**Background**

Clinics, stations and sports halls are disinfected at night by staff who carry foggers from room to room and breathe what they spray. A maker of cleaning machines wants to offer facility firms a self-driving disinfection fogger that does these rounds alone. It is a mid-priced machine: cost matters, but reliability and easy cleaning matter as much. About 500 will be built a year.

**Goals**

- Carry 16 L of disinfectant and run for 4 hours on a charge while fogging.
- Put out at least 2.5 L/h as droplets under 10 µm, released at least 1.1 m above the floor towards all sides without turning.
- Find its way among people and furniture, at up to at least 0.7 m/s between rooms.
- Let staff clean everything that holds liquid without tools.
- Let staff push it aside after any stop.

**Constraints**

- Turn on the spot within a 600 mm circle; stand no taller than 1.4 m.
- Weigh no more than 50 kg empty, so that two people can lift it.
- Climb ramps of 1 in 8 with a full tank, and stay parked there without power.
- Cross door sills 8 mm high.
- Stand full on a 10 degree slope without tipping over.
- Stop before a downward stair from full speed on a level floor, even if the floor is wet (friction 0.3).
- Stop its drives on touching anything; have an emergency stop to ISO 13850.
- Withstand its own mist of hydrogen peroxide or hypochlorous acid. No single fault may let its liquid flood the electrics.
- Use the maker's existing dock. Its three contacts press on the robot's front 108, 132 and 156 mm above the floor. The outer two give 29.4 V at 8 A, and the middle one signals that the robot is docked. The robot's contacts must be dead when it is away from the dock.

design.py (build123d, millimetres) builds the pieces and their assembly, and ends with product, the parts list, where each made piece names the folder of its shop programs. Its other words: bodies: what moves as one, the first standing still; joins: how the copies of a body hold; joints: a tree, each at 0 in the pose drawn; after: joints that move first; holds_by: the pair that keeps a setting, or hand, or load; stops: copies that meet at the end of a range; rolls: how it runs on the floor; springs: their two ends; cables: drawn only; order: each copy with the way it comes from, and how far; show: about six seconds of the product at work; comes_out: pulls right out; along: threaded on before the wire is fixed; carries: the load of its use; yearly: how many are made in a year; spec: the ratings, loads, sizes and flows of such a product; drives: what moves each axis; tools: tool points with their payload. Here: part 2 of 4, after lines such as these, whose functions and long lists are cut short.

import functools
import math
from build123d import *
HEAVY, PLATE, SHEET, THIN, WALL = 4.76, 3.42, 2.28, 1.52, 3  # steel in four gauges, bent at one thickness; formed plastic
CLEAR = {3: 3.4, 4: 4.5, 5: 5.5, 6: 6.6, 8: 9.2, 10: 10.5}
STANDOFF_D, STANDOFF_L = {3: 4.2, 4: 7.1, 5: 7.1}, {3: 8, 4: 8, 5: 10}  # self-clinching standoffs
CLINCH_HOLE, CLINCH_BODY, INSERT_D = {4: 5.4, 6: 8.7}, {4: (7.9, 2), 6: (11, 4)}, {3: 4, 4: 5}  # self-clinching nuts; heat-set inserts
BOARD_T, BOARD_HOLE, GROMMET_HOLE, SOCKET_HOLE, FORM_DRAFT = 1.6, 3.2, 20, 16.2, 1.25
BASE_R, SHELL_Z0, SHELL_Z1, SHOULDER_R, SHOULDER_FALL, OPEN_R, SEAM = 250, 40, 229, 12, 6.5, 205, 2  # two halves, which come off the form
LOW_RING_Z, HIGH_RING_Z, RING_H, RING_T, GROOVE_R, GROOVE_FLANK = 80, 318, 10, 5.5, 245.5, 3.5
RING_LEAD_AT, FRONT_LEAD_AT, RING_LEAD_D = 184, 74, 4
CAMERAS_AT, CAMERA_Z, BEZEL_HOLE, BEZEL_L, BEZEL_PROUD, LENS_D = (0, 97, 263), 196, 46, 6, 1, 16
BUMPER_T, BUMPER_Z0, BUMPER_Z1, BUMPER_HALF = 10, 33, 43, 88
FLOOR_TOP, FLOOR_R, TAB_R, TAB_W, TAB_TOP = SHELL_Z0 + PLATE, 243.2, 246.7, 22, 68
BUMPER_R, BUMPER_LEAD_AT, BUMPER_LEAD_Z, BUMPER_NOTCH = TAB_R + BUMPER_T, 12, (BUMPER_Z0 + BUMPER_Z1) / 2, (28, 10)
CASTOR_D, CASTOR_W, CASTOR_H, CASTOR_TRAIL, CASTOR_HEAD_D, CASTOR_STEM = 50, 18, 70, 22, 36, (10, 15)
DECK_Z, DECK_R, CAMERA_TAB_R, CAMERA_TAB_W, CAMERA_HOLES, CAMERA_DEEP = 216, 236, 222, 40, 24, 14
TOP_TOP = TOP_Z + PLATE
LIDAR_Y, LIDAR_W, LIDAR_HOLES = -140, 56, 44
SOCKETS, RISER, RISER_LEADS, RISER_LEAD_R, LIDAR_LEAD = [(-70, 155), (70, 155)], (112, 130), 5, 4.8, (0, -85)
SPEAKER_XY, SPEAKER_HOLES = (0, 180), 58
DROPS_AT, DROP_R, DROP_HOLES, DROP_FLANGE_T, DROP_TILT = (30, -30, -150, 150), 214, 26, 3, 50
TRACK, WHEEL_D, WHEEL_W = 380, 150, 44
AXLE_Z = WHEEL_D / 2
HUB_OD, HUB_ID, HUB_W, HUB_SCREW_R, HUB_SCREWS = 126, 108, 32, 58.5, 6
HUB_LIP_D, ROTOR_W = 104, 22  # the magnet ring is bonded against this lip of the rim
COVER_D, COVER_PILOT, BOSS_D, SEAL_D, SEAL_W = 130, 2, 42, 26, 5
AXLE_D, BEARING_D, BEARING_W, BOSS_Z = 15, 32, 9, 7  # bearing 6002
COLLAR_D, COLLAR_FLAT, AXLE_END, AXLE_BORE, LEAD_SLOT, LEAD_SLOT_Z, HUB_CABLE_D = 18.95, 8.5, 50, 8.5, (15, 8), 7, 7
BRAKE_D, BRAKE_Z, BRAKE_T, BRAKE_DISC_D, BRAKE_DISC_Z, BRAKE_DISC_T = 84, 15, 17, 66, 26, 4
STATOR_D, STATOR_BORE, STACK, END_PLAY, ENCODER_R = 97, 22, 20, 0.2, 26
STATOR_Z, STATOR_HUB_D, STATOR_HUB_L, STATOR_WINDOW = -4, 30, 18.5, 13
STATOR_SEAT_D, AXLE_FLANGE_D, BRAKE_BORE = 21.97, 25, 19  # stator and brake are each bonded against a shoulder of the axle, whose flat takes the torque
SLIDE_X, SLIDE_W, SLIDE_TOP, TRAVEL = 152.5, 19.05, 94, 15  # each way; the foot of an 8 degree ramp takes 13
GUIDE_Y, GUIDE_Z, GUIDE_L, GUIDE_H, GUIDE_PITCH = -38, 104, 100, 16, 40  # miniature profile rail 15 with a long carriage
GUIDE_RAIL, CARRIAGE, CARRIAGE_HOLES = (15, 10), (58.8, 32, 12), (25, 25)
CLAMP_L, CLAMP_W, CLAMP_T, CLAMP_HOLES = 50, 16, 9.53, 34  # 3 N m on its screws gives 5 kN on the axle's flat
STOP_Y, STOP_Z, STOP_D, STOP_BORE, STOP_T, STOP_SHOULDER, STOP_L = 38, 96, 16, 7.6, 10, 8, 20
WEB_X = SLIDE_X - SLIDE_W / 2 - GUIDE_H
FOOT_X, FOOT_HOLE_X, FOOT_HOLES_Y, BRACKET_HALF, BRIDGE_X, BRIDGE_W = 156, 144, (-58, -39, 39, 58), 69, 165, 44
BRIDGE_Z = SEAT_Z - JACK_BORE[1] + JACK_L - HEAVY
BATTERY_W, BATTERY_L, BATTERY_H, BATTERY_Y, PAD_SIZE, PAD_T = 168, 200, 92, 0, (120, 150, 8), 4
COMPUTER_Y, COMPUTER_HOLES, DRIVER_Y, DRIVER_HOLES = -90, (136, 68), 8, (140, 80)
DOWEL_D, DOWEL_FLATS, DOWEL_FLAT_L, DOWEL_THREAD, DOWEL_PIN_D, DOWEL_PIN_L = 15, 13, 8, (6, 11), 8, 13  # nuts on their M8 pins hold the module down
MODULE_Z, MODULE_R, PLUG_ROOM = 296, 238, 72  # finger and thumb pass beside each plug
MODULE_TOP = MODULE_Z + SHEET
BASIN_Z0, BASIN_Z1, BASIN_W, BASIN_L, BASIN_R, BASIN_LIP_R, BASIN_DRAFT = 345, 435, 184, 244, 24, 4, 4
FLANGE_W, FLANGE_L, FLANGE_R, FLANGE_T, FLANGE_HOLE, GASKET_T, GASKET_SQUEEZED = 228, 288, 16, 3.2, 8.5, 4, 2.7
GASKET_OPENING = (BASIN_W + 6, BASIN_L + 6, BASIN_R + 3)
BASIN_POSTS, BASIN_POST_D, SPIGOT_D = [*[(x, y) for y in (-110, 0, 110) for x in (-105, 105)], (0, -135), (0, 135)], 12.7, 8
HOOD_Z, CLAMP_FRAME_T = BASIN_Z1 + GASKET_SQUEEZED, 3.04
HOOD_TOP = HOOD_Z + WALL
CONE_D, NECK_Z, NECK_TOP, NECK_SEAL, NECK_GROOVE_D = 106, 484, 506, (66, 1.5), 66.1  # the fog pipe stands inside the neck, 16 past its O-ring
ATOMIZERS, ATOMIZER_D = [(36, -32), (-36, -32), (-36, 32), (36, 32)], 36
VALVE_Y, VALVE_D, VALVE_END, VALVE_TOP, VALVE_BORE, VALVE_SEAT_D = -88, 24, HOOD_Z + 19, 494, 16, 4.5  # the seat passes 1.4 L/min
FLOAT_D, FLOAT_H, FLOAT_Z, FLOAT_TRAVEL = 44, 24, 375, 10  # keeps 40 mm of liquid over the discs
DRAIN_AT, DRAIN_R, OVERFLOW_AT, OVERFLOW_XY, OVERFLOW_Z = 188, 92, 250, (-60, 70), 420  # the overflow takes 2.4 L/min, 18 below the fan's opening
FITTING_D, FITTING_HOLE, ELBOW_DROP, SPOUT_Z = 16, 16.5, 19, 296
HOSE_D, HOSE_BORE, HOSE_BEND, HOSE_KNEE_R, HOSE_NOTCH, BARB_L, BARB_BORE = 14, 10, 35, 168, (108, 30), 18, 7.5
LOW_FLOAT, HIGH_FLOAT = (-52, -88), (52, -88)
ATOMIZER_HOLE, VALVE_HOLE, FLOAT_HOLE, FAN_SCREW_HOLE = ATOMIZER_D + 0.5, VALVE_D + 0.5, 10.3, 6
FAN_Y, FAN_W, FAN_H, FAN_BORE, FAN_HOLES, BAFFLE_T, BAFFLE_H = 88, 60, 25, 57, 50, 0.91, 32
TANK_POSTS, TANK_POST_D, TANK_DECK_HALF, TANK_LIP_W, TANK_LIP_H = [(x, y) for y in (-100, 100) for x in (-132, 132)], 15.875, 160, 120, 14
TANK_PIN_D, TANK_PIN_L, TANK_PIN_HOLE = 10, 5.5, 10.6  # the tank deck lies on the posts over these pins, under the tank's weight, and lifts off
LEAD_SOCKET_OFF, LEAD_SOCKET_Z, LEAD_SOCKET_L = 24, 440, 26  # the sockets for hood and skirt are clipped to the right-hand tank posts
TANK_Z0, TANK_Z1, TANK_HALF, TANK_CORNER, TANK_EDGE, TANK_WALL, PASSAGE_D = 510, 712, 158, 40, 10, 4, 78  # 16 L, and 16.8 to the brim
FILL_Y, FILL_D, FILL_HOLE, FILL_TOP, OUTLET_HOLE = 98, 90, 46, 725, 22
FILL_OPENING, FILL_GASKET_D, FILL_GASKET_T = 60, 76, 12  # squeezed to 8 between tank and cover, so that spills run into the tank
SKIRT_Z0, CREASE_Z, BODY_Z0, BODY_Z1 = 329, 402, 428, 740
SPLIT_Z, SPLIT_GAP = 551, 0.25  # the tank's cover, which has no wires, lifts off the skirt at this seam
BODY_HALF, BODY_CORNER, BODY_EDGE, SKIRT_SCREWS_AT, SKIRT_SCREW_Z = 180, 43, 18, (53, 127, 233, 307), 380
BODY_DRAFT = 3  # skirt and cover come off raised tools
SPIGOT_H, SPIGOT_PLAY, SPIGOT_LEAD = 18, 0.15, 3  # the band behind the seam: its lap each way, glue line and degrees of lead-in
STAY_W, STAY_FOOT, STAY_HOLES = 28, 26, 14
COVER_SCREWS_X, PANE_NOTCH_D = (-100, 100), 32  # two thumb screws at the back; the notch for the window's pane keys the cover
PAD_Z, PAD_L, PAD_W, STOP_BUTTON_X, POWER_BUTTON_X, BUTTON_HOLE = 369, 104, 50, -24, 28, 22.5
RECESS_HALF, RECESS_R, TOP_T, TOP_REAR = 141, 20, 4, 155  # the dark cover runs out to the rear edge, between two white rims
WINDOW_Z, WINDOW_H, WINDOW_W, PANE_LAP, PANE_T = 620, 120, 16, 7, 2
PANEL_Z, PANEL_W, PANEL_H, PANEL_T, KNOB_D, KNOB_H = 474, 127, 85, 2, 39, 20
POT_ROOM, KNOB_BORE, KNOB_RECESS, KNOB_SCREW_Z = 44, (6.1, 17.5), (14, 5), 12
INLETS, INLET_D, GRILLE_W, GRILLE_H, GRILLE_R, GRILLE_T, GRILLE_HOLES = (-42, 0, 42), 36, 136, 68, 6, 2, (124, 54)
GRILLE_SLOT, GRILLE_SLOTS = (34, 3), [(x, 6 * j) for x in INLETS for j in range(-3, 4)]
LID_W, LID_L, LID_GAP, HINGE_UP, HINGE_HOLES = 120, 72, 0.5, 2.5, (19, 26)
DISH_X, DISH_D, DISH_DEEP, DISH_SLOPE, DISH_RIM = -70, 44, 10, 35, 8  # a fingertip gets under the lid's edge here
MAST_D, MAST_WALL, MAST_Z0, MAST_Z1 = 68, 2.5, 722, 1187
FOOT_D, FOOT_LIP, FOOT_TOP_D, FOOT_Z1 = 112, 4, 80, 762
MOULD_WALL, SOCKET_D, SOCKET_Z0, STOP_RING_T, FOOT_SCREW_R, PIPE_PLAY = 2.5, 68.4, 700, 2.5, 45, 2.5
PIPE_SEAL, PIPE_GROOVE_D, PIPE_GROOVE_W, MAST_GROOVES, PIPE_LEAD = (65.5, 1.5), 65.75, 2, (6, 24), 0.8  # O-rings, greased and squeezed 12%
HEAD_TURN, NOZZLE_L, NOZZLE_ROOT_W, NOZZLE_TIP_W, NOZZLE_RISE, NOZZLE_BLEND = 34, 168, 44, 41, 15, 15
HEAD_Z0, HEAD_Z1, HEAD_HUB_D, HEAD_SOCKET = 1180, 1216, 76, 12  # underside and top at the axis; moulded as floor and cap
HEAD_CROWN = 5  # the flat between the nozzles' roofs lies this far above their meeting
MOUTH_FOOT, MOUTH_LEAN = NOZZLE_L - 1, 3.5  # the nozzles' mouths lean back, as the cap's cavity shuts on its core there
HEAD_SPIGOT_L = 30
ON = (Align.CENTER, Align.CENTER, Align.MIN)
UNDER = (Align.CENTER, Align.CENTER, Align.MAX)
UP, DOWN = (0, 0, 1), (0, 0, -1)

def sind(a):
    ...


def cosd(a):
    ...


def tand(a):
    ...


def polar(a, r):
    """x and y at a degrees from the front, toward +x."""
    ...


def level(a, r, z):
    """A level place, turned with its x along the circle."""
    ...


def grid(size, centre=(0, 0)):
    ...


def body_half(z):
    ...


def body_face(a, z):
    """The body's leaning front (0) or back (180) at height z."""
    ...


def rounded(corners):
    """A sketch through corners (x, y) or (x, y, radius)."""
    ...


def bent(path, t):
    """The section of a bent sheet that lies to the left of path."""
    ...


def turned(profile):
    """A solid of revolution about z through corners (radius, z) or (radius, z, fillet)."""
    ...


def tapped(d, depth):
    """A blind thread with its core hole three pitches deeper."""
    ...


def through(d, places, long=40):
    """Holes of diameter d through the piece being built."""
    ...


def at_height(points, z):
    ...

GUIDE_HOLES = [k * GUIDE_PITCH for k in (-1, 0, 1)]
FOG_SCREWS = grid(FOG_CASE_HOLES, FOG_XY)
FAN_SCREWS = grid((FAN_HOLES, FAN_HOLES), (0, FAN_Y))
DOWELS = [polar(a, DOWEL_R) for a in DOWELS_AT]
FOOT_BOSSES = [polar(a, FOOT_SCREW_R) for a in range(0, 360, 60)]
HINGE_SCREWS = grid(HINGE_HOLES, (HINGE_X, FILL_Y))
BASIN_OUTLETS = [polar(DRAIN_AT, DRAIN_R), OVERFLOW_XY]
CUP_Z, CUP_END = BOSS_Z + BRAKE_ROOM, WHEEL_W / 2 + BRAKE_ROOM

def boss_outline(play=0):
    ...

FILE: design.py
def make_right_bracket():
    b, arch, slot, slot_top = BRIDGE_W / 2, CLAMP_L / 2 + 3, HUB_CABLE_D + 1, AXLE_Z + TRAVEL + HUB_CABLE_D + 1
    with BuildPart() as bracket:
        with BuildSketch(Plane.XZ):
            add(bent([(FOOT_X, FLOOR_TOP + HEAVY), (WEB_X, FLOOR_TOP + HEAVY), (WEB_X, BRIDGE_Z), (BRIDGE_X, BRIDGE_Z)], HEAVY))
        extrude(amount=BRACKET_HALF + 1, both=True)
        with BuildSketch(Plane.YZ):
            add(rounded([(-BRACKET_HALF, 0), (BRACKET_HALF, 0), (BRACKET_HALF, STOP_Z + 20, 10), (b, BRIDGE_Z - 16, 5), (b, DECK_Z), (-b, DECK_Z), (-b, BRIDGE_Z - 16, 5),
                         (GUIDE_Y - 12, GUIDE_Z + GUIDE_L / 2 + 4, 10), (-BRACKET_HALF, AXLE_Z, 10)]))
            with Locations((STOP_Y, STOP_Z)):  # its ends stop the carrier
                SlotCenterToCenter(2 * TRAVEL - 1, STOP_D + 1, rotation=90, mode=Mode.SUBTRACT)
            half = [(arch, 0, 0), (arch, FLOOR_TOP + 16, 5), (slot, AXLE_Z + 3, 5), (slot, slot_top, 6)]  # for axle clamp and motor cable; it parts the foot in two
            add(rounded(half + [(-y, z, r) for y, z, r in half[::-1]]), mode=Mode.SUBTRACT)
        extrude(amount=TRACK, mode=Mode.INTERSECT)
        through(CLEAR[4], [Plane.YZ.offset(WEB_X).location * Pos(GUIDE_Y, GUIDE_Z + up) for up in GUIDE_HOLES], 12)
        through(CLINCH_HOLE[6], [(FOOT_HOLE_X, y, FLOOR_TOP) for y in FOOT_HOLES_Y], 12)
        through(6, [(SLIDE_X, 0, BRIDGE_Z)], 12)
    return bracket.part


def make_left_bracket():
    return mirror(make_right_bracket(), Plane.YZ)


# Skirt and body

SKIRT_TOP, SKIRT_HALF = BODY_Z0 - 3, body_half(BODY_Z0 - 3)  # where the skirt's slope runs into the body


def square_r(a, half):
    """From the axis to the body's rounded square, at a degrees from the front."""
    straight = BODY_HALF - BODY_CORNER
    u, v = sorted((abs(sind(a)), abs(cosd(a))))
    return half / v if half / v * u <= straight else straight * (u + v) + math.sqrt((half - straight) ** 2 - (straight * (u - v)) ** 2)


def skirt_point(a, z):
    """The skirt runs straight from the base's round to the body, which it meets lower in front and behind than at the sides."""
    side = min(max((math.degrees(math.acos(abs(cosd(a)))) - 34) / 22, 0), 1)
    crease = CREASE_Z + (SKIRT_TOP - CREASE_Z) * side * side * (3 - 2 * side)
    meets = square_r(a, SKIRT_HALF + (SKIRT_TOP - crease) * tand(BODY_DRAFT + 1))
    mid = BASE_R + (meets - BASE_R) * (CREASE_Z - SKIRT_Z0) / (crease - SKIRT_Z0)
    if z <= CREASE_Z:
        return Vector(*polar(a, BASE_R + (mid - BASE_R) * (z - SKIRT_Z0) / (CREASE_Z - SKIRT_Z0)), z)
    return Vector(*polar(a, mid + (square_r(a, SKIRT_HALF) - mid) * (z - CREASE_Z) / (SKIRT_TOP - CREASE_Z)), z)


def skirt_normal(a, z):
    return (skirt_point(a + 0.1, z) - skirt_point(a - 0.1, z)).cross(skirt_point(a, z) - skirt_point(a, z - 0.1)).normalized()


def skirt_plane(a, z):
    n = skirt_normal(a, z)
    return Plane(skirt_point(a, z), Vector(UP).cross(n), n)


def skirt_ring(points):
    return Wire([Edge.make_spline(points, periodic=True, parameters=list(range(len(points) + 1)))])


def skirt_section(z, inset):
    normals = {a: skirt_normal(a, z) for a in range(180, 540, 3)}
    return skirt_ring([skirt_point(a, z) - Vector(n.X, n.Y) * (inset / (1 - n.Z**2)) for a, n in normals.items()])


def body_ring(z, inset):
    return skirt_ring([Vector(*polar(a, square_r(a, body_half(z) - inset)), z) for a in range(180, 540, 3)])


def body_outline(z, inset):
    half = body_half(z) - inset
    with BuildSketch(Plane.XY.offset(z)) as outline:
        RectangleRounded(2 * half, 2 * half, half - BODY_HALF + BODY_CORNER)
    return outline.sketch


BUTTON_PAD = skirt_plane(180, PAD_Z).offset(2)
COVER_SEATS = [body_face(180, SPLIT_Z + SPIGOT_H / 2).location * Pos(x, 0) for x in COVER_SCREWS_X]
COVER_INSERTS = [seat * Pos(0, 0, -WALL - SPIGOT_PLAY - SPIGOT_H / 2 * tand(SPIGOT_LEAD)) for seat in COVER_SEATS]
SKIRT_HOLES = [  # diameter and places
    (CLEAR[4], [skirt_plane(a, SKIRT_SCREW_Z).location for a in SKIRT_SCREWS_AT]),
    (BUTTON_HOLE, [BUTTON_PAD.location * Pos(x, 0) for x in (STOP_BUTTON_X, POWER_BUTTON_X)]),  # 22 mm panel switches
    (POT_ROOM, [body_face(0, PANEL_Z).location]),
    (INLET_D, [body_face(180, PANEL_Z).location * Pos(x, 0) for x in INLETS]),  # air inlets
    (CLEAR[3], [body_face(180, PANEL_Z).location * Pos(p) for p in grid(GRILLE_HOLES)]),
]
SPIGOT_HOLES = [(INSERT_D[4], COVER_INSERTS), (PANE_NOTCH_D, [body_face(0, WINDOW_Z).location * Pos(0, (WINDOW_W - WINDOW_H) / 2, -WALL)])]


@functools.cache
def skirt_body(inset, z0, z1):
    sections = [*[skirt_section(z, inset) for z in (z0, CREASE_Z - 0.35 * inset, SKIRT_TOP - 0.35 * inset)], body_ring(z1, inset)]
    with BuildPart() as body:
        add(Solid.make_loft(sections, ruled=True))
        for down, grow in ((0, 0), (7, 26)):  # flat for the two buttons
            with BuildSketch(BUTTON_PAD.offset(-inset - down)):
                SlotOverall(PAD_L + grow - 0.75 * inset, PAD_W + grow - 0.75 * inset)
        loft()
    return body.part


def make_skirt():
    with BuildPart() as skirt:
        add(skirt_body(0, SKIRT_Z0, SPLIT_Z))
        add(skirt_body(WALL, SKIRT_Z0 - 1, SPLIT_Z + 1), mode=Mode.SUBTRACT)
        for d, places in SKIRT_HOLES:
            through(d, places, 12)
    return skirt.part


def spigot_body(inset, lap):
    inset += WALL + SPIGOT_PLAY
    with BuildPart() as body:
        extrude(body_outline(SPLIT_Z - lap, inset), lap, taper=BODY_DRAFT)
        extrude(body_outline(SPLIT_Z, inset), lap, taper=BODY_DRAFT + SPIGOT_LEAD)
    return body.part


def make_seam_band():
    """Cemented in the skirt, it is the spigot for the body cover."""
    with BuildPart() as band:
        add(spigot_body(0, SPIGOT_H))
        add(spigot_body(WALL, SPIGOT_H + 1), mode=Mode.SUBTRACT)
        for d, places in SPIGOT_HOLES:
            through(d, places, 12)
    return band.part


@functools.cache
def cover_body(inset, z0):
    with BuildPart() as body:
        extrude(body_outline(z0, inset), BODY_Z1 - inset - z0, taper=BODY_DRAFT)
        fillet(body.edges().group_by(Axis.Z)[-1], BODY_EDGE - inset)
        with BuildSketch(Plane.XY.offset(BODY_Z1 - TOP_T - inset)):
            with Locations((0, RECESS_HALF / 2)):  # open to the rear
                RectangleRounded(2 * RECESS_HALF + inset, 3 * RECESS_HALF + inset, RECESS_R + inset / 2)
        extrude(amount=TOP_T + 1, taper=-40, mode=Mode.SUBTRACT)
        r, floor = DISH_D / 2 + inset * tand(45 - DISH_SLOPE / 2), BODY_Z1 - TOP_T - inset
        with Locations((DISH_X, FILL_Y, floor)):
            add(turned([(0, -DISH_DEEP), (r - DISH_DEEP * tand(DISH_SLOPE), -DISH_DEEP, 4 + inset), (r + tand(DISH_SLOPE), 1), (0, 1)]), mode=Mode.SUBTRACT)
        fillet(body.edges().sort_by_distance((DISH_X, FILL_Y + r, floor))[0], DISH_RIM - inset)
    return body.part


def top_openings():
    with BuildSketch() as openings:
        Circle(MAST_D / 2 + MOULD_WALL + 1.5)
        with Locations((0, FILL_Y)):
            Circle(FILL_OPENING / 2)
    return openings.sketch


WINDOW_PLANE = body_face(0, WINDOW_Z)


def make_body_cover():
    with BuildPart() as cover:
        add(cover_body(0, SPLIT_Z + SPLIT_GAP))
        add(cover_body(WALL, SPLIT_Z - 1), mode=Mode.SUBTRACT)
        with BuildSketch(WINDOW_PLANE):
            SlotOverall(WINDOW_H, WINDOW_W, rotation=90)
        extrude(amount=2 * WALL, both=True, mode=Mode.SUBTRACT)
        extrude(Plane.XY.offset(BODY_Z1) * top_openings(), -10, mode=Mode.SUBTRACT)
        through(CLEAR[4], COVER_SEATS, 10)
        through(CLEAR[3], at_height(FOOT_BOSSES, BODY_Z1), 20)
    return cover.part


def make_top_cover():
    half = RECESS_HALF - 0.5
    with BuildPart() as cover:
        with BuildSketch():
            add(rounded([(-half, -half, RECESS_R), (half, -half, RECESS_R), (half, TOP_REAR, RECESS_R), (-half, TOP_REAR, RECESS_R)]))
            Circle(MAST_D / 2 + MOULD_WALL + 1, mode=Mode.SUBTRACT)
            with Locations((0, FILL_Y)):
                RectangleRounded(LID_W + 2 * LID_GAP, LID_L + 2 * LID_GAP, 6 + LID_GAP, mode=Mode.SUBTRACT)
            with Locations((DISH_X, FILL_Y)):
                Circle(DISH_D / 2, mode=Mode.SUBTRACT)
        extrude(amount=TOP_T)
        through(CLEAR[3], FOOT_BOSSES)
        through(INSERT_D[3], HINGE_SCREWS[1::2])
    return cover.part


def make_fill_lid():
    with BuildPart() as lid:
        with BuildSketch():
            with Locations((0, FILL_Y)):
                RectangleRounded(LID_W, LID_L, 6)
        extrude(amount=TOP_T)
        through(INSERT_D[3], HINGE_SCREWS[0::2])
    return lid.part


def make_filler_gasket():
    with BuildPart() as gasket:
        with BuildSketch():
            Circle(FILL_GASKET_D / 2)
            Circle(FILL_OPENING / 2, mode=Mode.SUBTRACT)
        extrude(amount=FILL_GASKET_T)
    return gasket.part


def make_level_window():
    with BuildPart() as pane:
        with BuildSketch():
            SlotOverall(WINDOW_H + 2 * PANE_LAP, WINDOW_W + 2 * PANE_LAP, rotation=90)
        extrude(amount=PANE_T)
    return pane.part


def make_knob_panel():
    with BuildPart() as panel:
        with BuildSketch():
            RectangleRounded(PANEL_W, PANEL_H, 4)
        extrude(amount=PANEL_T)
        through(7.3, [(0, 0)])  # M7 bush and locating tab of a 16 mm potentiometer
        through(2.8, [(7.8, 0)])
    return panel.part


KNOB_OUTSIDE = [(KNOB_D / 2 - 0.5, 0), (KNOB_D / 2, 0.5), (KNOB_D / 2, KNOB_H - 1.5), (KNOB_D / 2 - 1.5, KNOB_H)]


def make_knob():
    with BuildPart() as knob:
        add(turned([(0, 0), *KNOB_OUTSIDE, (0, KNOB_H)]))
        for d, depth in (KNOB_RECESS, KNOB_BORE):
            Cylinder(d / 2, depth, align=ON, mode=Mode.SUBTRACT)
        through(4, [Location((0, -KNOB_D / 2, KNOB_SCREW_Z), (90, 0, 0))], KNOB_D)
    return knob.part


def make_inlet_grille():
    with BuildPart() as grille:
        with BuildSketch():
            RectangleRounded(GRILLE_W, GRILLE_H, GRILLE_R)
            with Locations(*GRILLE_SLOTS):
                SlotOverall(*GRILLE_SLOT, mode=Mode.SUBTRACT)
        extrude(amount=GRILLE_T)
        through(CLEAR[3], grid(GRILLE_HOLES))
    return grille.part


# Atomizer module

STAY_LEAN = math.degrees(math.asin(skirt_normal(SKIRT_SCREWS_AT[0], SKIRT_SCREW_Z).Z))
STAY_BACK = WALL + STANDOFF_L[4] + 0.1
STAY_HOLE = Vector(-STAY_BACK * cosd(STAY_LEAN), SKIRT_SCREW_Z - STAY_BACK * sind(STAY_LEAN))
STAY_KNEE = STAY_HOLE + Vector(sind(STAY_LEAN), -cosd(STAY_LEAN)) * 16
STAY_PLACES = [Plane((p.origin.X, p.origin.Y, 0), (p.z_dir.X, p.z_dir.Y, 0), UP).location for p in (skirt_plane(a, SKIRT_SCREW_Z) for a in SKIRT_SCREWS_AT)]
STAY_FEET = [(STAY_KNEE.X - STAY_FOOT + 8, s * STAY_HOLES / 2) for s in (-1, 1)]
STAY_SCREWS = [tuple((place * Pos(p)).position)[:2] for place in STAY_PLACES for p in STAY_FEET]


def make_skirt_stay():
    tip = STAY_HOLE + Vector(-sind(STAY_LEAN), cosd(STAY_LEAN)) * 11
    with BuildPart() as stay:
        with BuildSketch(Plane.XZ):
            add(bent([tip, STAY_KNEE, (STAY_KNEE.X, MODULE_TOP + SHEET), (STAY_KNEE.X - STAY_FOOT, MODULE_TOP + SHEET)], SHEET))
        extrude(amount=STAY_W / 2, both=True)
        through(STANDOFF_D[4], [Plane((STAY_HOLE.X, 0, STAY_HOLE.Y), z_dir=(cosd(STAY_LEAN), 0, sind(STAY_LEAN)))], 8)
        through(CLINCH_HOLE[4], at_height(STAY_FEET, MODULE_TOP), 8)
    return stay.part


def make_module_floor():
    with BuildPart() as floor:
        with BuildSketch(Plane.XY.offset(MODULE_Z)):
            Circle(MODULE_R)
            with Locations(level(RING_LEAD_AT, MODULE_R, 0)):
                SlotOverall(60, 20, rotation=90, mode=Mode.SUBTRACT)
            with Locations(level(DRAIN_AT, MODULE_R, 0), level(OVERFLOW_AT, MODULE_R, 0)):
                SlotOverall(*HOSE_NOTCH, rotation=90, mode=Mode.SUBTRACT)
            with Locations(*SOCKETS):
                Circle(PLUG_ROOM / 2, mode=Mode.SUBTRACT)
        extrude(amount=SHEET)
        through(CLEAR[8], at_height(DOWELS, MODULE_Z))
        through(CLEAR[6], at_height(TANK_POSTS, MODULE_Z))
        through(CLEAR[4], at_height(BASIN_POSTS + STAY_SCREWS, MODULE_Z))
        through(STANDOFF_D[3], at_height(FOG_SCREWS, MODULE_Z))
    return floor.part


DOWEL_H = MODULE_Z - TOP_TOP
DOWEL_TOP = DOWEL_H + DOWEL_PIN_L
DOWEL_OUTSIDE = [(DOWEL_D / 2 - 0.5, 0), (DOWEL_D / 2, 0.5), (DOWEL_D / 2, DOWEL_H), (DOWEL_PIN_D / 2, DOWEL_H), (DOWEL_PIN_D / 2, DOWEL_TOP - 1), (DOWEL_PIN_D / 2 - 1, DOWEL_TOP)]


def make_dowel():
    with BuildPart() as dowel:
        add(turned([(0, 0), *DOWEL_OUTSIDE, (0, DOWEL_TOP)]))
        with GridLocations(1, DOWEL_FLATS + DOWEL_D, 1, 2):  # for a 13 mm spanner
            Box(DOWEL_D, DOWEL_D, DOWEL_FLAT_L, align=ON, mode=Mode.SUBTRACT)
        with Locations(Rot(180, 0, 0)):
            add(tapped(*DOWEL_THREAD), mode=Mode.SUBTRACT)
    return dowel.part


BASIN_POST_L, BASIN_POST_SHOULDER, BASIN_POST_THREAD = HOOD_TOP - MODULE_TOP, BASIN_Z1 - FLANGE_T - MODULE_TOP, (4, 10)
BASIN_POST_OUTSIDE = [(BASIN_POST_D / 2 - 0.5, 0), (BASIN_POST_D / 2, 0.5), (BASIN_POST_D / 2, BASIN_POST_SHOULDER), (SPIGOT_D / 2, BASIN_POST_SHOULDER),
                      (SPIGOT_D / 2, BASIN_POST_L - 0.5), (SPIGOT_D / 2 - 0.5, BASIN_POST_L)]


def make_basin_post():
    """Its spigot passes both flanges, and sets the gasket's squeeze."""
    with BuildPart() as post:
        add(turned([(0, 0), *BASIN_POST_OUTSIDE, (0, BASIN_POST_L)]))
        with Locations(Pos(0, 0, BASIN_POST_L), Rot(180, 0, 0)):
            add(tapped(*BASIN_POST_THREAD), mode=Mode.SUBTRACT)
    return post.part


TANK_POST_L, TANK_POST_THREAD = TANK_Z0 - SHEET - MODULE_TOP, (6, 16)
TANK_POST_TOP = TANK_POST_L + TANK_PIN_L
TANK_POST_OUTSIDE = [(TANK_POST_D / 2 - 0.5, 0), (TANK_POST_D / 2, 0.5), (TANK_POST_D / 2, TANK_POST_L), (TANK_PIN_D / 2, TANK_POST_L),
                     (TANK_PIN_D / 2, TANK_POST_TOP - 1), (TANK_PIN_D / 2 - 1, TANK_POST_TOP)]


def make_tank_post():
    with BuildPart() as post:
        add(turned([(0, 0), *TANK_POST_OUTSIDE, (0, TANK_POST_TOP)]))
        with Locations(Rot(180, 0, 0)):
            add(tapped(*TANK_POST_THREAD), mode=Mode.SUBTRACT)
    return post.part


def flange_outline(hole=FLANGE_HOLE):
    with BuildSketch() as outline:
        RectangleRounded(FLANGE_W, FLANGE_L, FLANGE_R)
        with Locations(*BASIN_POSTS):
            Circle(hole / 2, mode=Mode.SUBTRACT)
    return outline.sketch


@functools.cache
def basin_body(wall):
    """The room in the basin, or that with a wall round it."""
    with BuildPart() as body:
        with BuildSketch(Plane.XY.offset(BASIN_Z1)):
            RectangleRounded(BASIN_W + 2 * wall, BASIN_L + 2 * wall, BASIN_R + wall)
        extrude(amount=BASIN_Z1 - BASIN_Z0 - WALL + wall, dir=DOWN, taper=BASIN_DRAFT)
        fillet(body.edges().group_by(Axis.Z)[0], 8 + wall)
    return body.part


def make_basin():
    with BuildPart() as basin:
        add(basin_body(WALL))
        extrude(Plane.XY.offset(BASIN_Z1 - FLANGE_T) * flange_outline(), FLANGE_T)
        add(basin_body(0), mode=Mode.SUBTRACT)
        fillet(basin.faces().sort_by(Axis.Z)[-1].inner_wires().sort_by(SortBy.LENGTH)[-1].edges(), BASIN_LIP_R)
        fillet(basin.faces().sort_by_distance((FLANGE_W / 2 - 2, 50, BASIN_Z1 - WALL - 1))[0].inner_wires().sort_by(SortBy.LENGTH)[-1].edges(), BASIN_LIP_R - 2)
        through(ATOMIZER_HOLE, at_height(ATOMIZERS, BASIN_Z0), 10)
        through(FLOAT_HOLE, at_height([LOW_FLOAT], BASIN_Z0), 10)
        through(FITTING_HOLE, at_height(BASIN_OUTLETS, BASIN_Z0), 10)
    return basin.part


def make_basin_gasket():
    with BuildPart() as gasket:
        with BuildSketch():
            add(flange_outline())
            RectangleRounded(*GASKET_OPENING, mode=Mode.SUBTRACT)
        extrude(amount=GASKET_T)
    return gasket.part


def make_clamp_frame():
    with BuildPart() as frame:
        with BuildSketch():
            add(flange_outline(CLEAR[4]))
            RectangleRounded(*GASKET_OPENING, mode=Mode.SUBTRACT)
        extrude(amount=CLAMP_FRAME_T)
    return frame.part


def make_fog_hood():
    """Cone and neck; the ledge in the neck is flush with the fog pipe's bore, so condensate drips back into the basin."""
    seat, bore, foot = SOCKET_D / 2, MAST_D / 2 - MAST_WALL, CONE_D / 2
    with BuildPart() as hood:
        extrude(Plane.XY.offset(HOOD_Z) * flange_outline(), WALL)
        through(CONE_D + 10, [(0, 0, HOOD_Z)], 10)
        add(turned([(foot + 6, HOOD_Z), (foot + 6, HOOD_TOP), (foot, HOOD_TOP, 2), (seat + WALL + 0.2, NECK_Z), (seat + WALL - 0.2, NECK_TOP), (seat + 1.1, NECK_TOP), (seat + 0.2, NECK_TOP - 2.5),
                    (seat, NECK_Z), (bore, NECK_Z), (bore, NECK_Z - WALL), (seat + 1.1, NECK_Z - WALL, 1.5), (foot - 2.1, HOOD_Z, 5)]))
        through(FAN_BORE, [(0, FAN_Y, HOOD_Z)], 10)
        through(FAN_SCREW_HOLE, at_height(FAN_SCREWS, HOOD_Z), 10)
        through(VALVE_HOLE, [(0, VALVE_Y, HOOD_Z)], 10)
        through(FLOAT_HOLE, at_height([HIGH_FLOAT], HOOD_Z), 10)
    return hood.part


def make_baffle():
    """Turns the fan's air down onto the liquid and keeps spray out of the fan."""
    y0, y1 = FAN_Y - FAN_W / 2 - 4, FAN_Y + FAN_W / 2 + 1
    with BuildPart() as baffle:
        with BuildSketch(Plane.YZ):
            add(bent([(y1, HOOD_Z), (y0, HOOD_Z), (y0, HOOD_Z - BAFFLE_H)], BAFFLE_T))
        extrude(amount=FAN_W / 2 + 8, both=True)
        through(FAN_BORE, [(0, FAN_Y, HOOD_Z)], 6)
        through(FAN_SCREW_HOLE, at_height(FAN_SCREWS, HOOD_Z), 6)
    return baffle.part


def make_tank_deck():
    z, half = TANK_Z0 - SHEET, TANK_DECK_HALF
    with BuildPart() as deck:
        with BuildSketch(Plane.XY.offset(z)):
            RectangleRounded(2 * (half - 4 * SHEET), 2 * (half - 4 * SHEET), TANK_CORNER - 10)
        extrude(amount=SHEET)
        for plane in (Plane.XZ, Plane.YZ):  # four lips locate the tank
            with BuildSketch(plane):
                add(bent([(-half, z + TANK_LIP_H), (-half, z), (half, z), (half, z + TANK_LIP_H)], SHEET))
            extrude(amount=TANK_LIP_W / 2, both=True)
        through(PASSAGE_D, [(0, 0, z)], 8)
        through(2 * OUTLET_HOLE, [(0, VALVE_Y, z)], 8)
        through(TANK_PIN_HOLE, at_height(TANK_POSTS, z), 8)
    return deck.part


TANK_MID = (TANK_Z0 + TANK_Z1) / 2


@functools.cache
def tank_body(inset):
    with BuildPart() as body:
        with BuildSketch(Plane.XY.offset(TANK_MID)):
            RectangleRounded(2 * (TANK_HALF - inset), 2 * (TANK_HALF - inset), TANK_CORNER - inset)
            Circle(PASSAGE_D / 2 + inset, mode=Mode.SUBTRACT)
        extrude(amount=TANK_Z1 - TANK_MID - inset, taper=1, both=True)
        fillet(body.edges().group_by(Axis.Z)[0] + body.edges().group_by(Axis.Z)[-1], TANK_EDGE - inset)
        with Locations((0, FILL_Y, 0)):
            add(turned([(0, TANK_MID), (FILL_D / 2 - inset, TANK_MID), (FILL_D / 2 - inset, TANK_Z1 - 10), (FILL_D / 2 - inset - 1.5, FILL_TOP - inset, 6 - inset), (0, FILL_TOP - inset)]))
        for z, way in ((TANK_Z0 + inset, 1), (TANK_Z1 - inset, -1)):  # stiffening beads
            with BuildSketch(Plane((0, 0, z - way), (1, 0, 0), (0, 0, way))):
                with GridLocations(196, 1, 2, 1):
                    SlotOverall(150 + inset, 36 + inset, rotation=90)
            extrude(amount=4, taper=55, mode=Mode.SUBTRACT)
        with Locations(*at_height(TANK_POSTS, TANK_Z0 + inset - 1)):  # dimples over the posts' pins
            Cone(13 + inset / 2, 6 + inset / 2, 5, align=ON, mode=Mode.SUBTRACT)
    return body.part


def make_tank():
    with BuildPart() as tank:
        add(tank_body(0))
        add(tank_body(TANK_WALL), mode=Mode.SUBTRACT)
        through(FILL_HOLE, [(0, FILL_Y, FILL_TOP)], 12)
        through(OUTLET_HOLE, [(0, VALVE_Y, TANK_Z0)], 12)
    return tank.part


# Mast and head

PIPE_TOP = MAST_Z0 - STOP_RING_T - PIPE_PLAY
MAST, FOG_PIPE = (MAST_Z1 - MAST_Z0, MAST_GROOVES), (PIPE_TOP - NECK_Z, MAST_GROOVES[:1])

NECK_GROOVE = [FOG_PIPE[0] - MAST_GROOVES[0] + s * PIPE_GROOVE_W / 2 for s in (-1, 1)]  # the tighter ring: the pipe stays in the hood when the cover is lifted


def pipe(length, grooves):
    """The end at z = 0 slides into the collar."""
    with BuildPart() as tube:
        Cylinder(MAST_D / 2, length, align=ON)
        chamfer(tube.edges().sort_by(Axis.Z)[0], PIPE_LEAD)
        Cylinder(MAST_D / 2 - MAST_WALL, length, align=ON, mode=Mode.SUBTRACT)
        for z in grooves:
            add(ring(PIPE_GROOVE_D, MAST_D + 1, z - PIPE_GROOVE_W / 2, z + PIPE_GROOVE_W / 2), mode=Mode.SUBTRACT)
    return tube.part


def make_mast():
    return pipe(*MAST)


def make_fog_pipe():
    with BuildPart() as tube:
        add(pipe(*FOG_PIPE))
        chamfer(tube.edges().group_by(Axis.Z)[-1].sort_by(SortBy.RADIUS)[-1], PIPE_LEAD)
        add(ring(NECK_GROOVE_D, MAST_D + 1, *NECK_GROOVE), mode=Mode.SUBTRACT)
    return tube.part


COLLAR_MID_WALL = [(FOOT_D / 2 - 1.5, BODY_Z1 + 3.4), (FOOT_TOP_D / 2 - 0.5, FOOT_Z1 - 1.2)]


def collar_body(stock):
    """Cone, with the sockets for mast and fog pipe; stock is what the mould leaves at the foot of the mast's seat."""
    w, seat, foot, top, stop = MOULD_WALL, SOCKET_D / 2, FOOT_D / 2, FOOT_TOP_D / 2, MAST_Z0 - STOP_RING_T
    with BuildPart() as collar:
        add(turned([(foot, BODY_Z1), (foot - 0.05, BODY_Z1 + FOOT_LIP, 3), (top, FOOT_Z1, 3), (seat + 0.6, FOOT_Z1), (seat - stock / 3, FOOT_Z1 - 0.6 - stock / 3), (seat - stock, MAST_Z0),
                    (seat - 3, MAST_Z0), (seat - 3, stop), (seat - 0.1, stop), (seat + 0.07, SOCKET_Z0 + 2), (seat + 0.9, SOCKET_Z0), (seat + w - 0.4, SOCKET_Z0), (seat + w + 0.2, FOOT_Z1 - w),
                    (top - 1.1, FOOT_Z1 - w), (foot - w - 0.15, BODY_Z1 + FOOT_LIP - 1), (foot - w, BODY_Z1)]))
        with BuildPart():
            with Locations(*at_height(FOOT_BOSSES, BODY_Z1)):
                Cone(3, 3.3, FOOT_Z1 - BODY_Z1, align=ON)
            add(turned([(0, BODY_Z1), (foot - 1.5, BODY_Z1), *COLLAR_MID_WALL, (0, FOOT_Z1 - 1.2)]), mode=Mode.INTERSECT)
        with Locations(*at_height(FOOT_BOSSES, BODY_Z1)):
            Cylinder(1.15, 8, align=ON, mode=Mode.SUBTRACT)
    return collar.part


def make_collar():
    return collar_body(0)


@functools.cache
def funnel(z):
    """All that lies above four faces which rise from the axis at z as the nozzles do."""
    far = 2 * NOZZLE_L
    with BuildPart() as above:
        for plane, mode in ((Plane.XZ, Mode.ADD), (Plane.YZ, Mode.INTERSECT)):
            with BuildSketch(plane):
                Polygon((0, z), (far, z + far * tand(NOZZLE_RISE)), (far, z + far), (-far, z + far), (-far, z + far * tand(NOZZLE_RISE)), align=None)
            extrude(amount=far - 10, both=True, mode=mode)
    return above.part


@functools.cache
def nozzle_cross(inset):
    """The four nozzles in plan, drawn up with draft; with an inset, their passages, which run out at the tips."""
    root, tip, end = NOZZLE_ROOT_W / 2 - inset, NOZZLE_TIP_W / 2 - inset, NOZZLE_L + (5 if inset else 0)
    arm = [(end, -tip, 0), (end, tip, 0), (root, root, NOZZLE_BLEND + inset)]
    with BuildPart() as cross:
        with BuildSketch(Plane.XY.offset(HEAD_Z0 - 5)):
            add(rounded([(x * cosd(a) - y * sind(a), x * sind(a) + y * cosd(a), r) for a in (0, 90, 180, 270) for x, y, r in arm]))
        extrude(amount=100, taper=1)
    return cross.part


@functools.cache
def head_body(inset):
    with BuildPart() as body:
        add(nozzle_cross(inset))
        add(split(funnel(HEAD_Z1 - inset), Plane.XY.offset(HEAD_Z1 + HEAD_CROWN - inset), mode=Mode.PRIVATE), mode=Mode.SUBTRACT)
        roof = [e for e in body.edges() if e.center().Z > HEAD_Z1 - inset and abs(e.tangent_at().Z) < 0.5]
        fillet([e for e in roof if max(abs(e.center().X), abs(e.center().Y)) < NOZZLE_L - 10 and e.center().X**2 + e.center().Y**2 > 25**2], 4 - inset)
    return body.part


@functools.cache
def within_mouths():
    """All that lies behind the four mouths, which lean back from the tips of the head's floor."""
    half = MOUTH_FOOT * (1 + tand(NOZZLE_RISE) * tand(MOUTH_LEAN))
    with BuildPart() as room:
        with BuildSketch(Plane.XY.offset(HEAD_Z0 + MOULD_WALL)):
            Rectangle(2 * half, 2 * half)
        extrude(amount=100, taper=MOUTH_LEAN)
    return room.part


def make_head_cap():
    with BuildPart() as cap:
        add(head_body(0))
        add(head_body(MOULD_WALL), mode=Mode.SUBTRACT)
        add(funnel(HEAD_Z0 + MOULD_WALL), mode=Mode.INTERSECT)
        add(within_mouths(), mode=Mode.INTERSECT)
    return cap.part


def make_head_floor():
    w, bore, low = MOULD_WALL, MAST_D / 2 - MAST_WALL - 0.15, MAST_Z1 - HEAD_SOCKET
    lip = (nozzle_cross(w + 0.15) - nozzle_cross(w + 1.5)) & nozzle_cross(0) & funnel(HEAD_Z0 + 1)  # locates the cap
    with BuildPart() as floor:
        add(nozzle_cross(0))
        add(funnel(HEAD_Z0), mode=Mode.INTERSECT)
        add(turned([(0, low), (HEAD_HUB_D / 2 - 0.5, low), (HEAD_HUB_D / 2, HEAD_Z1), (0, HEAD_Z1)]))
        add(funnel(HEAD_Z0 + w), mode=Mode.SUBTRACT)
        add(lip - funnel(HEAD_Z0 + w + 1.5))
        add(turned([(0, low - 1), (MAST_D / 2 + 1.7, low - 1), (MAST_D / 2 + 0.2, low + 0.5), (MAST_D / 2 + 0.06, MAST_Z1), (0, MAST_Z1)]), mode=Mode.SUBTRACT)  # tapered socket for solvent cement
        add(turned([(0, MAST_Z1 - HEAD_SPIGOT_L), (bore - 0.35, MAST_Z1 - HEAD_SPIGOT_L), (bore, MAST_Z1), (0, MAST_Z1)]))
        add(turned([(0, low - 30), (bore - 1.5, low - 30), (bore - 2.2, HEAD_Z1), (0, HEAD_Z1)]), mode=Mode.SUBTRACT)
    return floor.part


# Standard parts


def ring(bore, outside, z0, z1):
    return turned([(bore / 2, z0), (outside / 2, z0), (outside / 2, z1), (bore / 2, z1)])


def hexagon(flats, z0, z1):
    with BuildPart() as prism:
        with BuildSketch(Plane.XY.offset(z0)):
            RegularPolygon(flats / 2, 6, major_radius=False)
        extrude(amount=z1 - z0)
    return prism.part


def screw(d, length, head, key):
    """head: its outline from the shank up."""
    top = head[-1][1]
    with BuildPart() as part:
        add(turned([(0, -length), (0.39 * d, -length), (d / 2, 0.12 * d - length), *head, (0, top)]))
        add(hexagon(key, top - 0.35 * d, top), mode=Mode.SUBTRACT)
    return part.part


@functools.cache
def make_cap_screw(d, length):
    r = (1.5 * d + 1) / 2
    return screw(d, length, [(d / 2, 0), (r, 0), (r, 0.9 * d), (r - 0.1 * d, d)], {3: 2.5}.get(d, d - 1))


@functools.cache
def make_button_screw(d, length):
    r = min(0.95 * d, 5.25)
    return screw(d, length, [(d / 2, 0), (r, 0), (r, 0.12 * d), (0.75 * r, 0.4 * d), (0.47 * r, 0.55 * d)], {3: 2, 4: 2.5, 5: 3, 6: 4}[d])


@functools.cache
def make_thumb_screw(length, collar):
    """M4; DIN 464 with a collar, DIN 653 without."""
    neck = [(4, 0), (4, collar)] if collar else []
    return turned([(0, -length), (1.5, -length), (2, 0.5 - length), (2, 0), *neck, (8, collar, 0.4), (8, collar + 3.5, 0.4), (0, collar + 3.5)])


@functools.cache
def make_countersunk_screw(d, length):
    return screw(d, length, [(d / 2, -0.62 * d), (1.12 * d, 0)], 2.5)


@functools.cache
def make_set_screw(d, length):
    return screw(d, length, [(d / 2, 0)], d / 2)


@functools.cache
def make_tapping_screw(d, length):
    with BuildPart() as part:
        add(turned([(0, -length), (0.1 * d, -length), (d / 2, 0.8 * d - length), (d / 2, 0), (0.95 * d, 0), (0.95 * d, 0.45 * d), (0.64 * d, 0.83 * d), (0, 0.83 * d)]))
        with Locations(*[Location((0, 0, 0.83 * d), (0, 0, a)) for a in (0, 90)]):
            Box(d, 0.2 * d, 0.8 * d, mode=Mode.SUBTRACT)
    return part.part


@functools.cache
def make_nut(d, flats, high):
    with BuildPart() as nut:
        add(hexagon(flats, 0, high))
        Cylinder(d / 2, 3 * high, mode=Mode.SUBTRACT)
    return nut.part


@functools.cache
def make_castor_nut():
    with BuildPart() as nut:
        add(make_nut(10, 16, 8.4))
        add(turned([(5, 8.4), (7.5, 8.4), (6.4, 11.4), (5, 11.4)]))
    return nut.part


@functools.cache
def make_flange_nut():
    with BuildPart() as nut:
        add(make_nut(8, 13, 8))
        add(turned([(4, 0), (8.95, 0), (8.95, 1.2), (6.4, 2.3), (4, 2.3)]))
    return nut.part


@functools.cache
def make_spring_washer():
    with BuildPart() as washer:
        add(ring(4.6, 7.6, 0, 0.9))
        with Locations(Location((3.8, 0, 0.45), (30, 0, 0))):  # its split
            Box(3.8, 0.3, 4, mode=Mode.SUBTRACT)
    return washer.part


@functools.cache
def make_standoff(d):
    return ring(d, STANDOFF_D[d], 0, STANDOFF_L[d])


@functools.cache
def make_clinch_nut(d):
    r, (outside, high) = CLINCH_HOLE[d] / 2, CLINCH_BODY[d]
    return turned([(d / 2, -0.9), (r, -0.9), (r, 0), (outside / 2, 0), (outside / 2, high), (d / 2, high)])


@functools.cache
def make_insert(d):
    return ring(d, INSERT_D[d], -4, 0)


@functools.cache
def make_stud(d, length):
    return turned([(0, 0), (d / 2, 0), (d / 2, length - 0.5), (d / 2 - 0.5, length), (0, length)])


@functools.cache
def make_ring(bore, outside, high, edge=0):
    with BuildPart() as part:
        add(ring(bore, outside, 0, high))
        if edge:
            chamfer(part.edges().filter_by(GeomType.CIRCLE).sort_by(SortBy.RADIUS)[:2], edge)
    return part.part


@functools.cache
def make_o_ring(bore, cord):
    with BuildPart() as seal:
        Torus((bore + cord) / 2, cord / 2)
    return seal.part


@functools.cache
def make_bearing_outer():
    r = BEARING_D / 2
    return turned([(10.3, 0.5), (13.6, 0.5), (13.6, 0), (r - 0.3, 0), (r, 0.3), (r, BEARING_W - 0.3), (r - 0.3, BEARING_W), (13.6, BEARING_W), (13.6, BEARING_W - 0.5), (10.3, BEARING_W - 0.5)])


@functools.cache
def make_shaft_seal():
    return turned([(AXLE_D / 2, 0), (SEAL_D / 2, 0), (SEAL_D / 2, SEAL_W), (SEAL_D / 2 - 1.5, SEAL_W), (SEAL_D / 2 - 1.5, 1.5), (AXLE_D / 2 + 1.5, 1.5), (AXLE_D / 2 + 1.5, SEAL_W - 1), (AXLE_D / 2, SEAL_W - 1)])


@functools.cache
def make_end_cap():
    return turned([(0, 0), (SEAL_D / 2, 0), (SEAL_D / 2, SEAL_W), (SEAL_D / 2 - 1.5, SEAL_W), (SEAL_D / 2 - 1.5, 1.5), (0, 1.5)])


@functools.cache
def make_shoulder_screw():
    return screw(6, 11, [(3, 0), (STOP_SHOULDER / 2, 0), (STOP_SHOULDER / 2, STOP_L), (6.5, STOP_L), (6.5, STOP_L + 5.5)], 4)


RISER_HOLES = [polar(a, RISER_LEAD_R) for a in range(102, -258, -360 // RISER_LEADS)]


def make_sealing_grommet(t, bore, holes=((0, 0),)):
    """For a plate t thick; its lips close round the cables."""
    r = GROMMET_HOLE / 2
    with BuildPart() as grommet:
        add(turned([(0, -3), (r - 1, -3), (r + 1, -0.5), (r + 1, 0), (r, 0), (r, t), (r + 3, t), (r + 3, t + 2, 1.5), (0, t + 2)]))
        through(bore, holes)
    return grommet.part


TERMINAL_TONGUE = Location((-3.5, 0, 0), (0, 8, 0))


@functools.cache
def make_ring_terminal():
    with BuildPart() as terminal:
        add(ring(4.3, 9, 0, 0.8))
        with Locations(TERMINAL_TONGUE * Pos(-5, 0, 0)):
            Box(10, 4, 0.8, align=ON)
        with Locations(TERMINAL_TONGUE * Location((-7.5, 0, 2.6), (0, 90, 0))):
            Cylinder(2.2, 6)
    return terminal.part


# Bought units


def keyed_bore(d, z, length):
    """The bore of a hub that stands on a shoulder at z, with its flat and lead-in."""
    with BuildPart() as bore:
        with Locations((0, 0, z)):
            Cylinder(d / 2, length, align=ON)
            with Locations((COLLAR_FLAT + 5, 0)):
                Box(10, 20, length, align=ON, mode=Mode.SUBTRACT)
            Cone(d / 2 + 0.3, d / 2 - 0.1, 0.4, align=ON)
    return bore.part


@functools.cache
def make_stator():
    hub, web, top = STATOR_HUB_D / 2, STATOR_Z + 3, STATOR_Z + STATOR_HUB_L
    with BuildPart() as stator:
        add(turned([(0, top), (hub, top), (hub, web), (31, web), (31, STACK / 2), (STATOR_D / 2, STACK / 2), (STATOR_D / 2, -STACK / 2), (31, -STACK / 2), (31, STATOR_Z), (0, STATOR_Z)]))
        with Locations((hub, 0, 2)):  # the leads' way to the axle's slot
            Box(hub, STATOR_WINDOW, top, align=ON, mode=Mode.SUBTRACT)
        with PolarLocations(STATOR_D / 2, 27):  # slots
            Box(4, 2, STACK, mode=Mode.SUBTRACT)
        with PolarLocations(39, 27, start_angle=180 / 27):  # coils
            Box(12, 6.5, STACK + 6)
        add(keyed_bore(STATOR_BORE, STATOR_Z, STATOR_HUB_L), mode=Mode.SUBTRACT)
        through(4, [(ENCODER_R, 0)])  # for the encoder's lead
    return stator.part


@functools.cache
def make_brake_body():
    """Magnet, springs, armature and end plate, round the disc."""
    inner, slot, top, hub = BOSS_D / 2 + 1.5, BRAKE_DISC_D / 2 + 0.5, BRAKE_Z + BRAKE_T, CUP_Z - 0.5
    with BuildPart() as body:
        add(turned([(0, BRAKE_Z), (BRAKE_D / 2, BRAKE_Z, 1), (BRAKE_D / 2, top, 1), (inner, top), (inner, BRAKE_DISC_Z + BRAKE_DISC_T + 0.1), (slot, BRAKE_DISC_Z + BRAKE_DISC_T + 0.1),
                    (slot, BRAKE_DISC_Z - 0.1), (inner, BRAKE_DISC_Z - 0.1), (inner, hub), (0, hub)]))
        add(keyed_bore(BRAKE_BORE, BRAKE_Z, BRAKE_T), mode=Mode.SUBTRACT)
    return body.part


@functools.cache
def make_brake_disc():
    with BuildPart() as disc:
        with BuildSketch(Plane.XY.offset(BRAKE_DISC_Z)):
            Circle(BRAKE_DISC_D / 2)
            add(boss_outline(0.05), mode=Mode.SUBTRACT)
        extrude(amount=BRAKE_DISC_T)
    return disc.part


@functools.cache
def make_rotor():
    with BuildPart() as rotor:
        add(ring(STATOR_D + 1.2, HUB_ID - 0.06, -ROTOR_W / 2, ROTOR_W / 2))
        chamfer(rotor.edges().filter_by(GeomType.CIRCLE).sort_by(SortBy.RADIUS)[-2:], 0.4)
        with PolarLocations(STATOR_D / 2, 30):  # gaps between the magnets
            Box(6, 1.5, ROTOR_W, mode=Mode.SUBTRACT)
    return rotor.part


@functools.cache
def make_encoder_head():
    with BuildPart() as head:
        Box(8, 12, 1.6, align=ON)
        Box(4, 5, 3.8, align=ON)
    return head.part


@functools.cache
def make_guide_rail():
    with BuildPart() as rail:
        Box(GUIDE_L, *GUIDE_RAIL, align=ON)
        with Locations(*[(0, s * GUIDE_RAIL[0] / 2, 7) for s in (-1, 1)]):  # ball tracks
            Box(GUIDE_L, 2.4, 2.4, mode=Mode.SUBTRACT)
        through(4, [(x, 0) for x in GUIDE_HOLES], 17)
    return rail.part


@functools.cache
def make_guide_carriage():
    with BuildPart() as carriage:
        with Locations((0, 0, GUIDE_H)):
            Box(*CARRIAGE, align=UNDER)
        Box(GUIDE_L, GUIDE_RAIL[0] + 0.1, GUIDE_RAIL[1] + 0.05, align=ON, mode=Mode.SUBTRACT)
        with Locations(*[(0, s * GUIDE_RAIL[0] / 2, 7) for s in (-1, 1)]):  # its two rows of balls
            Box(CARRIAGE[0], 2.3, 2.3)
        through(3, at_height(grid(CARRIAGE_HOLES), GUIDE_H), 8)
    return carriage.part


@functools.cache
def make_castor_head():
    """Stem, upper race and king pin."""
    r, length = CASTOR_STEM[0] / 2, CASTOR_STEM[1]
    return turned([(0, length), (r - 1, length), (r, length - 1), (r, 0), (CASTOR_HEAD_D / 2, 0), (CASTOR_HEAD_D / 2, -5.6), (4, -5.6), (4, -12.2), (5.8, -12.2), (3.6, -14), (0, -14)])


CASTOR_AXLE = Location((-CASTOR_TRAIL, 0, CASTOR_D / 2 - CASTOR_H), (90, 0, 0))


@functools.cache
def make_castor_fork():
    leg = CASTOR_W / 2 + 4
    with BuildPart() as fork:
        with BuildSketch(Plane.YZ):
            add(bent([(leg, -CASTOR_H), (leg, -10), (-leg, -10), (-leg, -CASTOR_H)], 2))
        extrude(amount=CASTOR_D, both=True)
        with BuildSketch(Plane.XZ):
            add(rounded([(20, -9), (20, -18), (-CASTOR_TRAIL + 2, -55, 7), (-CASTOR_TRAIL - 10, -48, 7), (-20, -18), (-20, -9)]))
        extrude(amount=CASTOR_D, both=True, mode=Mode.INTERSECT)
        add(turned([(0, -10), (20, -10), (18.4, -5.7), (0, -5.7)]))  # lower race
        through(8.2, [(0, 0, -10)], 12)
        with Locations(CASTOR_AXLE):
            Cylinder(3, 2 * leg + 8)
            add(hexagon(9.6, leg, leg + 3.9))
            add(hexagon(9.6, -leg - 3.9, -leg))
    return fork.part


@functools.cache
def make_castor_wheel():
    r, w = CASTOR_D / 2, CASTOR_W / 2
    half = [(3.1, w + 1.8), (7.4, w + 1.8), (7.4, 4), (16.5, 4), (16.5, w), (r, w, 3.2)]
    with BuildPart() as wheel:
        with Locations(CASTOR_AXLE):
            add(turned(half + [(c[0], -c[1], *c[2:]) for c in half[::-1]]))
    return wheel.part


def make_battery():
    with BuildPart() as battery:
        Box(BATTERY_W, BATTERY_L, BATTERY_H, align=ON)
        fillet(battery.edges(), 4)
    return battery.part


def flanged_box(size, flange, holes):
    """A case on a mounting flange."""
    with BuildPart() as case:
        Box(*size, align=ON)
        fillet(case.edges().filter_by(Axis.Z), 2)
        Box(*flange, align=ON)
        through(CLEAR[3], holes)
    return case.part


def make_computer():
    with BuildPart() as computer:
        add(flanged_box((124, 84, 36), (146, 84, 2), grid(COMPUTER_HOLES)))
        with Locations(*[(x, 0, 36) for x in range(-54, 55, 9) if abs(x) > 10]):  # fins
            Box(5, 90, 12, mode=Mode.SUBTRACT)
    return computer.part


def make_motor_driver():
    with BuildPart() as driver:
        add(flanged_box((120, 97, 31), (150, 97, 2), grid(DRIVER_HOLES)))
        with Locations((0, -8, 10)):  # motor and encoder terminals
            Box(132, 50, 12, align=ON)
    return driver.part


@functools.cache
def make_drop_sensor():
    with BuildPart() as sensor:
        add(flanged_box((16, 16, 14), (DROP_HOLES + 8, 10, DROP_FLANGE_T), [(s * DROP_HOLES / 2, 0) for s in (-1, 1)]))
        with Locations(Location((0, -6, 2.6), (-DROP_TILT, 0, 0))):  # lens barrel, looking down and out
            Cylinder(4.5, 6)
    return sensor.part


def make_speaker():
    with BuildPart() as speaker:
        add(flanged_box((48, 40, 20), (SPEAKER_HOLES + 7, 10, 2), [(s * SPEAKER_HOLES / 2, 0) for s in (-1, 1)]))
        Cone(17, 7, 5, align=ON, mode=Mode.SUBTRACT)
    return speaker.part


def make_lidar_base():
    with BuildPart() as base:
        with BuildSketch():
            RectangleRounded(LIDAR_W, LIDAR_W, 7)
        extrude(amount=20)
        Cylinder(6, 30, align=ON)
        through(3, grid((LIDAR_HOLES, LIDAR_HOLES)), 16)
    return base.part


def make_lidar_head():
    with BuildPart() as head:
        add(turned([(6.05, 20.2), (26, 20.2), (25, 44, 3), (0, 44), (0, 30.2), (6.05, 30.2)]))
        through(10, [Location((x, -26, 33), (90, 0, 0)) for x in (-7, 7)], 10)  # sender and receiver
    return head.part


@functools.cache
def make_camera():
    with BuildPart() as camera:
        Box(32, 32, CAMERA_DEEP, align=ON)
        fillet(camera.edges().filter_by(Axis.Z), 3)
        add(turned([(0, 1), (LENS_D / 2, 1), (LENS_D / 2, CAMERA_DEEP + 7), (5, CAMERA_DEEP + 7), (0, CAMERA_DEEP + 8)]))
        through(3, [(s * CAMERA_HOLES / 2, 0) for s in (-1, 1)], 16)
    return camera.part


def make_light_ring(r, z, half):
    with BuildPart() as strip:
        with BuildSketch(Plane.XZ.rotated((0, 0, -90 - half))):
            add(rounded([(r, z + 0.1), (r + RING_T, z + 0.1, 3), (r + RING_T, z + RING_H - 0.1, 3), (r, z + RING_H - 0.1)]))
        revolve(axis=Axis.Z, revolution_arc=2 * half)
    return strip.part


def make_bumper():
    with BuildPart() as bumper:
        with BuildSketch(Plane.XZ.rotated((0, 0, -90 - BUMPER_HALF))):
            add(rounded([(TAB_R, BUMPER_Z0), (BUMPER_R, BUMPER_Z0, 4), (BUMPER_R, BUMPER_Z1, 4), (TAB_R, BUMPER_Z1)]))
        revolve(axis=Axis.Z, revolution_arc=2 * BUMPER_HALF)
    return bumper.part


@functools.cache
def make_socket():
    with BuildPart() as socket:
        add(turned([(0, -12), (5, -12), (5, -9), (8, -9), (8, 0), (9.5, 0), (9.5, 2), (8, 2), (8, 9), (6.3, 9), (6.3, 3), (0, 3)]))
        with Locations((6.3, 0, 6)):  # key
            Box(2, 1.6, 6)
    return socket.part


def make_socket_cap():
    return turned([(8, 3), (9.5, 3), (9.5, 11, 1), (0, 11), (0, 9), (8, 9)])


@functools.cache
def make_lead_socket():
    """An in-line socket in its clip, whose eye grips a tank post."""
    with BuildPart() as socket:
        add(make_socket())
        add(turned([(0, -LEAD_SOCKET_L), (5.5, -LEAD_SOCKET_L), (5.5, -22), (9, -18), (9, 0), (0, 0)]))
        with BuildSketch(Plane.XY.offset(-14)):
            with Locations((0, LEAD_SOCKET_OFF / 2)):
                SlotCenterToCenter(LEAD_SOCKET_OFF, 21, rotation=90)
        extrude(amount=10)
        through(TANK_POST_D, [(0, LEAD_SOCKET_OFF)])
    return socket.part


@functools.cache
def make_plug():
    return turned([(0, 9), (8, 9), (8, 3), (9.2, 3), (9.2, 13), (7.8, 13), (7.8, 26), (5.5, 30), (5.5, 36), (0, 36)])


@functools.cache
def make_atomizer():
    with BuildPart() as head:
        add(turned([(0, -34), (17, -34), (17, -14), (ATOMIZER_D / 2, -14), (ATOMIZER_D / 2, 0), (26, 0), (26, 6, 1.5), (0, 6)]))
        with Locations((0, 0, 6)):
            with PolarLocations(12, 3):  # ceramic discs
                Cylinder(9, 4, mode=Mode.SUBTRACT)
    return head.part


@functools.cache
def make_level_switch():
    with BuildPart() as switch:
        add(turned([(0, -12), (5, -12), (5, 0), (9, 0), (9, 4), (4, 4), (4, 16), (11, 16, 2), (11, 36, 2), (4, 36), (4, 42), (6, 42), (6, 44), (0, 44)]))
    return switch.part


VALVE_SEAT_Z, STRAINER_Z = FLOAT_Z + FLOAT_H + FLOAT_TRAVEL, VALVE_TOP - 22
COIL = Pos(0, -23, VALVE_TOP - 28)


def make_valve_body():
    """A cage for the float, whose rubber face rises against the seat."""
    r, cage, roof = VALVE_D / 2, FLOAT_D / 2 + 0.5, VALVE_SEAT_Z + 5
    with BuildPart() as valve:
        add(turned([(14, FLOAT_Z - 3), (cage + 2.5, FLOAT_Z - 3), (cage + 2.5, roof + 3), (11, roof + 3), (11, HOOD_Z - 4), (17, HOOD_Z - 4), (17, HOOD_Z), (r, HOOD_Z), (r, VALVE_END), (4, VALVE_END),
                    (4, roof + 3), (VALVE_SEAT_D / 2, roof), (VALVE_SEAT_D / 2, VALVE_SEAT_Z), (VALVE_SEAT_D / 2 + 0.75, VALVE_SEAT_Z), (6, roof), (cage, roof), (cage, FLOAT_Z), (14, FLOAT_Z)]))
        with Locations((0, 0, FLOAT_Z + 2)):
            with PolarLocations(cage, 4):
                Box(16, 24, roof - FLOAT_Z - 2, align=ON, mode=Mode.SUBTRACT)
    return valve.part


def make_valve_float():
    return turned([(0, FLOAT_Z), (FLOAT_D / 2, FLOAT_Z, 4), (FLOAT_D / 2, FLOAT_Z + FLOAT_H, 4), (0, FLOAT_Z + FLOAT_H)])


def make_feed_valve():
    """Screws onto the float valve and takes the tank's outlet; its passage is drawn open."""
    r = VALVE_D / 2
    with BuildPart() as valve:
        add(turned([(r, VALVE_END - 8), (r + 3, VALVE_END - 8), (r + 3, VALVE_TOP - 14), (r - 1, VALVE_TOP - 14), (r - 1, VALVE_TOP), (VALVE_BORE / 2 + 1.5, VALVE_TOP), (VALVE_BORE / 2, VALVE_TOP - 3),
                    (VALVE_BORE / 2, STRAINER_Z), (4, STRAINER_Z - 4), (4, VALVE_END), (r, VALVE_END)]))
        with Locations(COIL):
            Box(22, 21, 24)
    return valve.part
